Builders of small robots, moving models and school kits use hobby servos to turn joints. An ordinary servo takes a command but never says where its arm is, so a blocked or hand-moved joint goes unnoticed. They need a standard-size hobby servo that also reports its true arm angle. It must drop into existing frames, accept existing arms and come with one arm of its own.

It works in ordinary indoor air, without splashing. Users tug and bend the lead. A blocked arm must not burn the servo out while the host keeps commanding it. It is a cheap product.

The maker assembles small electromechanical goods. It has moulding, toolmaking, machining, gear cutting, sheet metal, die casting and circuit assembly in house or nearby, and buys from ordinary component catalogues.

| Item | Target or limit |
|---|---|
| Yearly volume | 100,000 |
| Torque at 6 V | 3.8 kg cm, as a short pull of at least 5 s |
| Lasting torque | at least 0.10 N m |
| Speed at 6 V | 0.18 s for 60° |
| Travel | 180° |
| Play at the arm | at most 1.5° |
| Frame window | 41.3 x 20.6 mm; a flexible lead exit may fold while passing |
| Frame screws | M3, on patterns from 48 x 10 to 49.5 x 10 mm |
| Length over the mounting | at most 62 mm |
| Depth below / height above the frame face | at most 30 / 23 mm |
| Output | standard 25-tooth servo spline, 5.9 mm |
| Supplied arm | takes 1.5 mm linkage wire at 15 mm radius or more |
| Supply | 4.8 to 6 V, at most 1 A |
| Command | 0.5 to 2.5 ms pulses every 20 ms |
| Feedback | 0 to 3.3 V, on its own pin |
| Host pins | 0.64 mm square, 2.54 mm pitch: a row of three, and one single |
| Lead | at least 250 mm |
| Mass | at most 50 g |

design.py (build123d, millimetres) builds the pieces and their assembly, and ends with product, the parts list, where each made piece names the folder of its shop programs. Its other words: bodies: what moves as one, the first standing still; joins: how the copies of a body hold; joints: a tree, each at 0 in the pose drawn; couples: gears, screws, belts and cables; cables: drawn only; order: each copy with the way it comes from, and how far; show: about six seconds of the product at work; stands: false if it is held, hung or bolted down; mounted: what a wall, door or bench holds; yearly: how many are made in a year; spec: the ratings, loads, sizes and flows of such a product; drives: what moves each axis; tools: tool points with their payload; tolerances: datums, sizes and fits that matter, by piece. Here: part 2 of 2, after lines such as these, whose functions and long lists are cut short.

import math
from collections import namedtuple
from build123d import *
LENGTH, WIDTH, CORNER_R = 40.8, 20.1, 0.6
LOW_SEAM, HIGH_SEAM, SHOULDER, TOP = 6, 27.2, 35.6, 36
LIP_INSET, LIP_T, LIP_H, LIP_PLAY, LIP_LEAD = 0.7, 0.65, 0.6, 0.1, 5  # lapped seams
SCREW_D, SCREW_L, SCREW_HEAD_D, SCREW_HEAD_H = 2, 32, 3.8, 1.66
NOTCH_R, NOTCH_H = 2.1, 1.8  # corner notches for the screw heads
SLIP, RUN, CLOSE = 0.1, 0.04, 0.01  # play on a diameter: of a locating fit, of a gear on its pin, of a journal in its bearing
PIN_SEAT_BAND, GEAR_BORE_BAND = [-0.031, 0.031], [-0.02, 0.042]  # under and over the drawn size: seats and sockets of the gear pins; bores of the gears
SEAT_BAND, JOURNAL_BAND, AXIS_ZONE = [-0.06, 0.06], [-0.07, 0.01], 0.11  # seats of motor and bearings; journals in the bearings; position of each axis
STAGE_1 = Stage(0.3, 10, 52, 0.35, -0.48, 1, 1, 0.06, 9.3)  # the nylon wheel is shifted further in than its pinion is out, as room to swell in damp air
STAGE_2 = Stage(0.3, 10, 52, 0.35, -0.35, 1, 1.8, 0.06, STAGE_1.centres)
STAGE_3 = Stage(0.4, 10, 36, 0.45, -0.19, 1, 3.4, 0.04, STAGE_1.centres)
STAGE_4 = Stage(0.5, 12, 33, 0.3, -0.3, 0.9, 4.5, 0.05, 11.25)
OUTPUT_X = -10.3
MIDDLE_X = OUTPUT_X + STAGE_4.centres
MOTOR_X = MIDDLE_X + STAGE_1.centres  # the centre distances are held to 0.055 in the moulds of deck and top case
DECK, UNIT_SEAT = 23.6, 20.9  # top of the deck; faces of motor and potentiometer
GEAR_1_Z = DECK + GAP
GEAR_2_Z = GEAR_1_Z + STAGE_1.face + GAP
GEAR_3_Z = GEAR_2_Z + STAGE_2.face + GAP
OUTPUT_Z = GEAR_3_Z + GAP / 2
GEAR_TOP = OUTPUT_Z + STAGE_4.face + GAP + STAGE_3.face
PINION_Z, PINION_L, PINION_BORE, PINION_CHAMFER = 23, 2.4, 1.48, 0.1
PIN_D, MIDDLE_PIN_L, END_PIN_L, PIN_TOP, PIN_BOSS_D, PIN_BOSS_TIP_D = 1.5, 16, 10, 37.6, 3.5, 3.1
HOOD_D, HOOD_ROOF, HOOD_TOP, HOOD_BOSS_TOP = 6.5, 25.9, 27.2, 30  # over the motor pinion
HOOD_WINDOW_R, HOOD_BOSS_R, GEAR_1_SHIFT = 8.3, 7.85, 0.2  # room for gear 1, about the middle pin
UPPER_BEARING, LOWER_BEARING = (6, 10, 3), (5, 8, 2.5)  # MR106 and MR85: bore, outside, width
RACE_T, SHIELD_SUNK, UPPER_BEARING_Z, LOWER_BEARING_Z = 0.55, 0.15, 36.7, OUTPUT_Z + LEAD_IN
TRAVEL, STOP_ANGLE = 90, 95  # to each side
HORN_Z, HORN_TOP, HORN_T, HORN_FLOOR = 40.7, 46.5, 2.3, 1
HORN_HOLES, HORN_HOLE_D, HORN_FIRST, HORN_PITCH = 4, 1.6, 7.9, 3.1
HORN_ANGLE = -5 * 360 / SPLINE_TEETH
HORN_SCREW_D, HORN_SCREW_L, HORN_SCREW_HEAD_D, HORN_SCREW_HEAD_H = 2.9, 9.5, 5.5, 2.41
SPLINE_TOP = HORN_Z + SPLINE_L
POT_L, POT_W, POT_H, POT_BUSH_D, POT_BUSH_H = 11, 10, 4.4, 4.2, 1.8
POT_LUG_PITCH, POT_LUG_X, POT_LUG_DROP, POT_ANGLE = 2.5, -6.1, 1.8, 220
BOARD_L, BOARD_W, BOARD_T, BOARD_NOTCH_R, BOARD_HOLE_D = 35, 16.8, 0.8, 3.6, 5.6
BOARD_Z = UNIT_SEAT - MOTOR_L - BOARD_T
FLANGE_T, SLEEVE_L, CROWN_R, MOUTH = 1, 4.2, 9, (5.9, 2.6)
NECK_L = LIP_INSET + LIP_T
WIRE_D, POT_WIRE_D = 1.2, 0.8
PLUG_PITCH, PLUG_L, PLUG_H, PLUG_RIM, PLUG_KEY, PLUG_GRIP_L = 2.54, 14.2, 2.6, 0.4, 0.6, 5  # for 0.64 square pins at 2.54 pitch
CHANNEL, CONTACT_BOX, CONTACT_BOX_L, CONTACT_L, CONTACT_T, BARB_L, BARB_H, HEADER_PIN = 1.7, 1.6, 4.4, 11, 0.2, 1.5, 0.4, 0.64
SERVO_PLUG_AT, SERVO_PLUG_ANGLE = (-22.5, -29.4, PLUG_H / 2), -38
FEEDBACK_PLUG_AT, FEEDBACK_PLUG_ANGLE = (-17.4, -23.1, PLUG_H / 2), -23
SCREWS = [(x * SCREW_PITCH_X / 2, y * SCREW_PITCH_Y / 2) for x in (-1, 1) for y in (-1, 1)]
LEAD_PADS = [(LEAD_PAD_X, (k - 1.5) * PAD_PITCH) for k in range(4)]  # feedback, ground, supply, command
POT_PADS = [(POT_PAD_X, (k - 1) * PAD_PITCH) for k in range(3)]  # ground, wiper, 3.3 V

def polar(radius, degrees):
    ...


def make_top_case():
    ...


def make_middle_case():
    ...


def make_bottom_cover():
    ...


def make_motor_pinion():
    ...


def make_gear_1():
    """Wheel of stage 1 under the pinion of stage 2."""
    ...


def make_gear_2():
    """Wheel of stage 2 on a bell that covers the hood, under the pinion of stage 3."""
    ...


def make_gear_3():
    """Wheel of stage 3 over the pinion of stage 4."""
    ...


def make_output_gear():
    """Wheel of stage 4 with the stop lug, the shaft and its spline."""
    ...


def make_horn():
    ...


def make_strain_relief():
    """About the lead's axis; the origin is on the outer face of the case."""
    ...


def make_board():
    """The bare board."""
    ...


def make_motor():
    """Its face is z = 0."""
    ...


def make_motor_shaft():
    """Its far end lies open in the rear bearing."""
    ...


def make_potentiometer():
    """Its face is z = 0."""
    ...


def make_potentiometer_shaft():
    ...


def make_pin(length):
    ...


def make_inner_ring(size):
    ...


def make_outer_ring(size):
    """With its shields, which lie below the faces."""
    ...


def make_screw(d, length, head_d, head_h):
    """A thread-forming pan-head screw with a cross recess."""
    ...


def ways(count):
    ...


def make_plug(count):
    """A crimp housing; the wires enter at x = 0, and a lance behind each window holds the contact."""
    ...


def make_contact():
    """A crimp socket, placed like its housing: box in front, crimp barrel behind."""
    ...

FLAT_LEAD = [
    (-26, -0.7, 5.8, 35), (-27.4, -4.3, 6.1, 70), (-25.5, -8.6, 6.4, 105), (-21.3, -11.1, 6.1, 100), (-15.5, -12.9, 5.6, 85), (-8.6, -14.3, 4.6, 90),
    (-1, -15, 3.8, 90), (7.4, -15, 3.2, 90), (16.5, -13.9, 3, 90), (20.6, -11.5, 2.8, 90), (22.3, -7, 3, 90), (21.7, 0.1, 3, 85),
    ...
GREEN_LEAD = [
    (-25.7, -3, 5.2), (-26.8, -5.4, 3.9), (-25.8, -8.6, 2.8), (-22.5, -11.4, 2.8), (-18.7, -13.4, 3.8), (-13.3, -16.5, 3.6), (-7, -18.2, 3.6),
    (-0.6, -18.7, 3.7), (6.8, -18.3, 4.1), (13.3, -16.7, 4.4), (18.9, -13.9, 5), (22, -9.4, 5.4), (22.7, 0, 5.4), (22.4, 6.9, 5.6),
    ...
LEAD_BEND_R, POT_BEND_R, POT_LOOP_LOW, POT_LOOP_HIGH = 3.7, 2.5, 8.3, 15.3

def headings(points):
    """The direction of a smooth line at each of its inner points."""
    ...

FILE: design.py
def lead_wire(number, finish):
    """Wire 0 to 3 of the lead: from its hole in the board, through the strain relief and round the case, to its contact."""
    (x, y), across, board = LEAD_PADS[number], (number - 1.5) * WIRE_D, BOARD_Z + BOARD_T
    inside = [((x, y, BOARD_Z), (0, 0, 1)), ((x, y, board), (0, 0, 1)), ((x - LEAD_BEND_R, y, board + LEAD_BEND_R), (-1, 0, 0)),
              ((-LENGTH / 2 + NECK_L + FLANGE_T, across, LOW_SEAM), (-1, 0, 0)), ((-LENGTH / 2 - SLEEVE_L / 2, across, LOW_SEAM), (-1, 0, 0))]
    if number:
        plug, side = Location(SERVO_PLUG_AT, SERVO_PLUG_ANGLE), number - 2
        middle = [(inside[-1][0][0], WIRE_D / 2, LOW_SEAM), *[row[:3] for row in FLAT_LEAD], SERVO_PLUG_AT]
        route = []
        for (*point, turn), heading in zip(FLAT_LEAD, headings(middle)):
            inward, upward = polar(-side * WIRE_D, turn)
            route.append(Vector(point) + Vector(-heading.Y, heading.X).normalized() * inward + Vector(0, 0, upward))
    else:
        plug, side, route = Location(FEEDBACK_PLUG_AT, FEEDBACK_PLUG_ANGLE), 0, GREEN_LEAD
    mouth, crimp = [(plug * Location((s, side * PLUG_PITCH, 0))).position for s in (0, PLUG_L - CONTACT_L)]
    outside = [*zip(route, headings([inside[-1][0], *route, mouth])), (mouth, crimp - mouth), (crimp, crimp - mouth)]
    return {"d": WIRE_D, "finish": finish, "through": [["case", list(point), list(way)] for point, way in inside + outside]}


def pot_wire(number, finish):
    """Wire 0 to 2 from the potentiometer's lugs to the board, 40 long: its loop lets the board lie beside the open case."""
    x, y, z, (pad_x, pad_y) = OUTPUT_X + POT_LUG_X, (number - 1) * POT_LUG_PITCH, UNIT_SEAT - POT_H - POT_LUG_DROP, POT_PADS[number]
    r, low, high, turn = POT_BEND_R, POT_LOOP_LOW, POT_LOOP_HIGH, pad_x + 2 * POT_BEND_R
    down, up, on, back = [0, 0, -1], [0, 0, 1], [1, 0, 0], [-1, 0, 0]
    way = [((x, y, z), down), ((x, y, low + r), down), ((x + r, y, low), on), ((x + 2 * r, y, low + r), up), ((x + 2 * r, y, high - r), up),
           ((x + 3 * r, y, high), on), ((turn - r, pad_y, high), on), ((turn, pad_y, high - r), down), ((turn, pad_y, low + r), down),
           ((turn - r, pad_y, low), back), ((pad_x, pad_y, low - r), down), ((pad_x, pad_y, BOARD_Z), down)]
    return {"d": POT_WIRE_D, "finish": finish, "through": [["case", list(point), heading] for point, heading in way]}


if __name__ == "__main__":
    case_screw, contact = make_screw(SCREW_D, SCREW_L, SCREW_HEAD_D, SCREW_HEAD_H), make_contact()
    servo_plug, feedback_plug = Location(SERVO_PLUG_AT, SERVO_PLUG_ANGLE), Location(FEEDBACK_PLUG_AT, FEEDBACK_PLUG_ANGLE)
    assembly = Compound(children=[
        Location() * make_middle_case(),  # Middle case-1
        Location() * make_top_case(),  # Top case-1
        Location() * make_bottom_cover(),  # Bottom cover-1
        *[Location((x, y, NOTCH_H), (180, 0, 0)) * case_screw for x, y in SCREWS],  # Case screw
        Location((MOTOR_X, 0, UNIT_SEAT)) * make_motor(),  # Motor-1
        Location((MOTOR_X, 0, UNIT_SEAT)) * make_motor_shaft(),  # Motor shaft-1
        Location((MOTOR_X, 0, PINION_Z), 180) * make_motor_pinion(),  # Motor pinion-1
        Location((MIDDLE_X, 0, PIN_TOP - MIDDLE_PIN_L)) * make_pin(MIDDLE_PIN_L),  # Middle pin-1
        Location((MOTOR_X, 0, PIN_TOP - END_PIN_L)) * make_pin(END_PIN_L),  # End pin-1
        Location((MIDDLE_X, 0, GEAR_1_Z)) * make_gear_1(),  # First gear-1
        Location((MOTOR_X, 0, GEAR_2_Z)) * make_gear_2(),  # Second gear-1
        Location((MIDDLE_X, 0, GEAR_3_Z)) * make_gear_3(),  # Third gear-1
        Location((OUTPUT_X, 0, OUTPUT_Z)) * make_output_gear(),  # Output gear-1
        Location((OUTPUT_X, 0, LOWER_BEARING_Z)) * make_inner_ring(LOWER_BEARING),  # Lower bearing inner ring-1
        Location((OUTPUT_X, 0, LOWER_BEARING_Z)) * make_outer_ring(LOWER_BEARING),  # Lower bearing outer ring-1
        Location((OUTPUT_X, 0, UPPER_BEARING_Z)) * make_inner_ring(UPPER_BEARING),  # Upper bearing inner ring-1
        Location((OUTPUT_X, 0, UPPER_BEARING_Z)) * make_outer_ring(UPPER_BEARING),  # Upper bearing outer ring-1
        Location((OUTPUT_X, 0, UNIT_SEAT)) * make_potentiometer(),  # Potentiometer-1
        Location((OUTPUT_X, 0, UNIT_SEAT)) * make_potentiometer_shaft(),  # Potentiometer shaft-1
        Location((0, 0, BOARD_Z)) * make_board(),  # Board-1
        Location((-LENGTH / 2, 0, LOW_SEAM)) * make_strain_relief(),  # Strain relief-1
        Location((OUTPUT_X, 0, HORN_Z), HORN_ANGLE) * make_horn(),  # Horn-1
        Location((OUTPUT_X, 0, SPLINE_TOP + HORN_FLOOR)) * make_screw(HORN_SCREW_D, HORN_SCREW_L, HORN_SCREW_HEAD_D, HORN_SCREW_HEAD_H),  # Horn screw-1
        servo_plug * make_plug(3),  # Servo plug-1
        feedback_plug * make_plug(1),  # Feedback plug-1
        *[place * contact for place in [*[servo_plug * Location((0, y, 0)) for y in ways(3)], feedback_plug]],  # Socket contact
    ])

MOTOR = "brushed DC motor 17 x 18, 6 V, 16000 rpm, 2.2 mN m and 0.9 A at stall, plus tab on the side of the larger face hole"
POTENTIOMETER = f"servo potentiometer 11 x 10, 5k linear, {POT_ANGLE} deg, shaft 3 with two flats"
UPPER, LOWER = "ball bearing MR106ZZ 6 x 10 x 3", "ball bearing MR85ZZ 5 x 8 x 2.5"
BLACK, WHITE = "black plastic", "white plastic"
ABOVE, BELOW = [0, 0, 1], [0, 0, -1]
STALL_TORQUE = 0.39  # N m
HORN_REACH = HORN_FIRST + (HORN_HOLES - 1) * HORN_PITCH
LINK_HOLE = list(Vector(OUTPUT_X, 0, HORN_TOP) + polar(HORN_REACH, HORN_ANGLE))
CASE_SCREWS = [f"Case screw-{k}" for k in range(1, 5)]
# A point in each seat that places a shaft of the gear train
MIDDLE_SEAT, END_SEAT, MOTOR_SEAT = [MIDDLE_X, 0, DECK - 1], [MOTOR_X, 0, HOOD_BOSS_TOP - 1], [MOTOR_X, 0, UNIT_SEAT + 1]
MIDDLE_SOCKET, END_SOCKET = [MIDDLE_X, 0, PIN_TOP], [MOTOR_X, 0, PIN_TOP]
SPIGOT, TURRET_SEAT = [OUTPUT_X + (LOWER_BEARING[0] - CLOSE) / 2, 0, LOWER_BEARING_Z + 1], [OUTPUT_X, 0, UPPER_BEARING_Z + 1]
SEAM = [0, (WIDTH - LIP_INSET) / 2, HIGH_SEAM]

product = {
    "name": "Position feedback hobby servo, standard size",
    "yearly": 100000,
    "pieces": {
        "Top case": {"folder": "top_case", "material": "ABS", "finish": BLACK},
        "Middle case": {"folder": "middle_case", "material": "ABS", "finish": BLACK},
        "Bottom cover": {"folder": "bottom_cover", "material": "ABS", "finish": BLACK},
        "Motor pinion": {"folder": "motor_pinion", "material": "brass C360", "finish": "brass"},
        "First gear": {"folder": "first_gear", "material": "PA6", "finish": WHITE},
        "Second gear": {"folder": "second_gear", "material": "acetal (POM)", "finish": WHITE},
        "Third gear": {"folder": "third_gear", "material": "PA6-GF30", "finish": BLACK},
        "Output gear": {"folder": "output_gear", "material": "PA6-GF30", "finish": BLACK},
        "Horn": {"folder": "horn", "material": "PA6-GF30", "finish": BLACK},
        "Strain relief": {"folder": "strain_relief", "material": "TPE", "finish": "black rubber"},
        "Board": {"folder": "board", "material": "FR4", "finish": "green plastic"},
        "Motor": {"bought": MOTOR, "material": "steel", "finish": "zinc steel", "grams": 16},
        "Motor shaft": {"bought": MOTOR, "material": "steel", "finish": "steel", "grams": 0.3},
        "Potentiometer": {"bought": POTENTIOMETER, "material": "PBT-GF30", "finish": BLACK, "grams": 1.3},
        "Potentiometer shaft": {"bought": POTENTIOMETER, "material": "PBT-GF30", "finish": BLACK, "grams": 0.2},
        "Middle pin": {"bought": "hardened dowel pin 1.5 m6 x 16, steel", "material": "hardened steel, 60 HRC", "finish": "ground steel", "grams": 0.22},
        "End pin": {"bought": "hardened dowel pin 1.5 m6 x 10, steel", "material": "hardened steel, 60 HRC", "finish": "ground steel", "grams": 0.14},
        "Upper bearing inner ring": {"bought": UPPER, "material": "bearing steel 100Cr6", "finish": "steel", "grams": 0.25},
        "Upper bearing outer ring": {"bought": UPPER, "material": "bearing steel 100Cr6", "finish": "steel", "grams": 0.45},
        "Lower bearing inner ring": {"bought": LOWER, "material": "bearing steel 100Cr6", "finish": "steel", "grams": 0.13},
        "Lower bearing outer ring": {"bought": LOWER, "material": "bearing steel 100Cr6", "finish": "steel", "grams": 0.22},
        "Case screw": {"bought": "TAPPING 2x32", "finish": "blackened steel"},
        "Horn screw": {"bought": "TAPPING 2.9x9.5", "finish": "blackened steel"},
        "Servo plug": {"bought": "servo plug housing, 3 ways, 2.54 pitch, keyed", "material": "PA6", "finish": BLACK, "grams": 0.2},
        "Feedback plug": {"bought": "crimp plug housing, 1 way, 2.54 pitch", "material": "PA6", "finish": BLACK, "grams": 0.06},
        "Socket contact": {"bought": "crimp socket contact for 0.64 square pins, 26 AWG, 3 A", "material": "phosphor bronze", "finish": "tin", "grams": 0.07},
    },
    "bodies": {
        "case": ["Middle case-1"],
        "output": ["Output gear-1", "Horn-1", "Horn screw-1", "Upper bearing inner ring-1", "Lower bearing outer ring-1", "Potentiometer shaft-1"],
        "third gear": ["Third gear-1"],
        "second gear": ["Second gear-1"],
        "first gear": ["First gear-1"],
        "rotor": ["Motor shaft-1", "Motor pinion-1"],
    },
    "joins": [
        ["Middle pin-1", "Middle case-1", "press"],
        ["End pin-1", "Middle case-1", "press"],
        ["Motor pinion-1", "Motor shaft-1", "press"],
        ["Motor-1", "Middle case-1", "glue"],
        ["Board-1", "Motor-1", "solder"],
        ["Potentiometer-1", "Middle case-1", "snap"],
        ["Upper bearing outer ring-1", "Top case-1", "press"],
        ["Lower bearing outer ring-1", "Output gear-1", "press"],
        ["Potentiometer shaft-1", "Output gear-1", "press"],
        *[[f"Socket contact-{k}", "Servo plug-1", "snap"] for k in (1, 2, 3)],
        ["Socket contact-4", "Feedback plug-1", "snap"],
    ],
    "joints": [
        {"name": "output", "type": "hinge", "on": "case", "moves": "output", "at": [OUTPUT_X, 0, UPPER_BEARING_Z], "axis": ABOVE, "range": [-TRAVEL, TRAVEL]},
        {"name": "third gear", "type": "hinge", "on": "case", "moves": "third gear", "at": [MIDDLE_X, 0, GEAR_3_Z], "axis": ABOVE},
        {"name": "second gear", "type": "hinge", "on": "case", "moves": "second gear", "at": [MOTOR_X, 0, GEAR_TOP], "axis": ABOVE},
        {"name": "first gear", "type": "hinge", "on": "case", "moves": "first gear", "at": [MIDDLE_X, 0, GEAR_1_Z], "axis": ABOVE},
        {"name": "rotor", "type": "hinge", "on": "case", "moves": "rotor", "at": [MOTOR_X, 0, UNIT_SEAT], "axis": ABOVE},
    ],
    "couples": [
        {"follows": "third gear", "drive": "output", "ratio": -STAGE_4.wheel / STAGE_4.pinion, "between": ["Third gear-1", "Output gear-1"]},
        {"follows": "second gear", "drive": "third gear", "ratio": -STAGE_3.wheel / STAGE_3.pinion, "between": ["Second gear-1", "Third gear-1"]},
        {"follows": "first gear", "drive": "second gear", "ratio": -STAGE_2.wheel / STAGE_2.pinion, "between": ["First gear-1", "Second gear-1"]},
        {"follows": "rotor", "drive": "first gear", "ratio": -STAGE_1.wheel / STAGE_1.pinion, "between": ["Motor pinion-1", "First gear-1"]},
    ],
    # At stall: 2.2 mN m x 268 x 0.7, less 5% in lead and bridge, is 0.39 N m; 0.12 may last. Running free: 16000 rpm / 268, less 7% for drag, is 333 degrees a second
    "drives": [{"joint": "output", "by": ["Motor-1", "Motor shaft-1"], "rated": 0.12, "peak": STALL_TORQUE, "speed": 333, "brake": False}],
    # Hobby servos are rated for a short pull: 3.8 kg cm is 2.2 kg at the outer hole, which 6 V lifts slowly. A load that stays on is kept to a third of that
    "tools": [{"on": "Horn-1", "at": LINK_HOLE, "payload_kg": 2.2}],
    # Rail +6V: from the host by the red wire, 4.8 to 6 V, 0.9 A at stall, back by the black wire (26 AWG, contacts 3 A). It feeds the H-bridge Q1 to Q4 and the regulator U2.
    # Rail +3V3: from U2, 6 mA. It feeds the controller U1 and the potentiometer.
    # Motor: driven by Q1 to Q4 (4 A) at 40 kHz; its current flows on in the pauses, and so is smooth. Its two tabs are soldered into the board.
    # Sense, seen from above: with plus on its plus tab the motor turns clockwise (IEC 60034-8), and so does the horn. A longer pulse turns them the other way, toward the red wire's end of the track.
    # Potentiometer: three wires to the board; its wiper goes to an analog input of U1 and, by the green wire, to the host.
    # Command: pulses of 0.5 to 2.5 ms by the white wire to U1. There is no brake or stop button: without pulses or power the motor is off.
    # Protection: U1 never commands the output past its travel. It sums the motor's heat at every load, and keeps the mean current to 47% of stall (1.1 W), which still lifts 0.12 N m.
    "cables": [
        *[lead_wire(k, f"{colour} plastic") for k, colour in enumerate(["#2fbfae", "black", "#d8342c", "white"])],
        *[pot_wire(k, f"{colour} plastic") for k, colour in enumerate(["black", "yellow", "red"])],
    ],
    "order": [
        {"put": ["Middle case-1"]},
        {"group": "motor", "steps": [
            {"put": ["Motor-1", "Motor shaft-1"]},
            {"put": ["Motor pinion-1"], "from": ABOVE, "travel": 8},  # the far end of the shaft stands on the anvil's pin
        ]},
        {"put": ["@motor"], "from": BELOW, "travel": 30},
        # Potentiometer, board, lead and strain relief come as one harness, soldered on the bench. The board lies beside the case while the potentiometer snaps in
        {"put": ["Potentiometer-1", "Potentiometer shaft-1"], "from": BELOW, "travel": 35},
        {"put": ["Strain relief-1"], "from": BELOW, "travel": 10},
        {"put": ["Board-1"], "from": BELOW, "travel": 10},  # on to its two dowels; then the motor's tabs are soldered from below
        {"put": ["First gear-1"], "path": [[-GEAR_1_SHIFT, 0, 0], [0, 0, 15]]},
        {"put": ["Middle pin-1", "End pin-1"], "from": ABOVE, "travel": 18},
        {"put": ["Second gear-1"], "from": ABOVE, "travel": 15},
        {"group": "output shaft", "steps": [
            {"put": ["Output gear-1"]},
            {"put": ["Lower bearing inner ring-1", "Lower bearing outer ring-1"], "from": BELOW, "travel": 8},
        ]},
        {"put": ["@output shaft"], "from": ABOVE, "travel": 15},  # lug toward the lead; the potentiometer is at its centre when its flats lie along the case
        {"put": ["Third gear-1"], "from": ABOVE, "travel": 20},
        {"group": "top", "steps": [
            {"put": ["Top case-1"]},
            {"put": ["Upper bearing inner ring-1", "Upper bearing outer ring-1"], "from": BELOW, "travel": 15},
        ]},
        {"put": ["@top"], "from": ABOVE, "travel": 22},
        {"put": ["Bottom cover-1"], "from": BELOW, "travel": 12},
        {"put": CASE_SCREWS, "from": BELOW, "travel": 38},
        {"put": ["Horn-1"], "from": ABOVE, "travel": 8},
        {"put": ["Horn screw-1"], "from": ABOVE, "travel": 12},
        {"put": ["Servo plug-1", "Feedback plug-1"], "from": ABOVE, "travel": 10},
        {"put": [f"Socket contact-{k}" for k in (1, 2, 3)], "from": [*polar(-1, SERVO_PLUG_ANGLE), 0], "travel": PLUG_L},
        {"put": ["Socket contact-4"], "from": [*polar(-1, FEEDBACK_PLUG_ANGLE), 0], "travel": PLUG_L},
    ],
    "show": [
        {"move": {"output": TRAVEL}, "seconds": 1},
        {"move": {"output": -TRAVEL}, "seconds": 1.8},
        {"move": {"output": -TRAVEL / 3}, "seconds": 0.8},
        {"move": {"output": TRAVEL / 3}, "seconds": 0.8},
        {"move": {"output": TRAVEL}, "seconds": 0.8},
        {"move": {"output": 0}, "seconds": 1},
    ],
    # The gear train is gauged from the upper seam and the middle pin
    "tolerances": {
        "Middle case": {"datums": [SEAM, MIDDLE_SEAT, SPIGOT], "features": [
            *[{"at": seat, "size": PIN_SEAT_BAND, "position": AXIS_ZONE} for seat in (MIDDLE_SEAT, END_SEAT)],
            {"at": MOTOR_SEAT, "size": SEAT_BAND, "position": AXIS_ZONE},
            {"at": SPIGOT, "size": JOURNAL_BAND, "position": AXIS_ZONE}]},
        "Top case": {"datums": [SEAM, MIDDLE_SOCKET, TURRET_SEAT], "features": [
            *[{"at": socket, "size": PIN_SEAT_BAND, "position": AXIS_ZONE} for socket in (MIDDLE_SOCKET, END_SOCKET)],
            {"at": TURRET_SEAT, "size": SEAT_BAND, "position": AXIS_ZONE}]},
        "First gear": {"features": [{"at": [0, 0, STAGE_1.face], "size": GEAR_BORE_BAND}]},
        "Second gear": {"features": [{"at": [0, 0, GEAR_TOP - GEAR_2_Z - 1], "size": GEAR_BORE_BAND}]},
        "Third gear": {"features": [{"at": [0, 0, STAGE_4.face], "size": GEAR_BORE_BAND}]},
        "Output gear": {"features": [{"at": [0, 0, 1], "size": SEAT_BAND},
                                     {"at": [(UPPER_BEARING[0] - CLOSE) / 2, 0, UPPER_BEARING_Z - OUTPUT_Z + 1], "size": JOURNAL_BAND}]},
    },
    "stands": False,
    "mounted": ["Top case-1"],
    "spec": {
        "grams": 43, "volts": 6, "watts": 5.4,
        "work": [{"drive": "rotor", "by": "motor", "out": "output", "travel": 2 * TRAVEL, "newtons": 1000 * STALL_TORQUE, "rated": 2.2}],
        "loads": [{"joint": "output", "newton_metres": STALL_TORQUE},
                  {"on": "Horn-1", "newtons": round(1000 * STALL_TORQUE / HORN_REACH, 1), "way": [*polar(1, HORN_ANGLE + 90), 0], "at": LINK_HOLE}],
    },
}
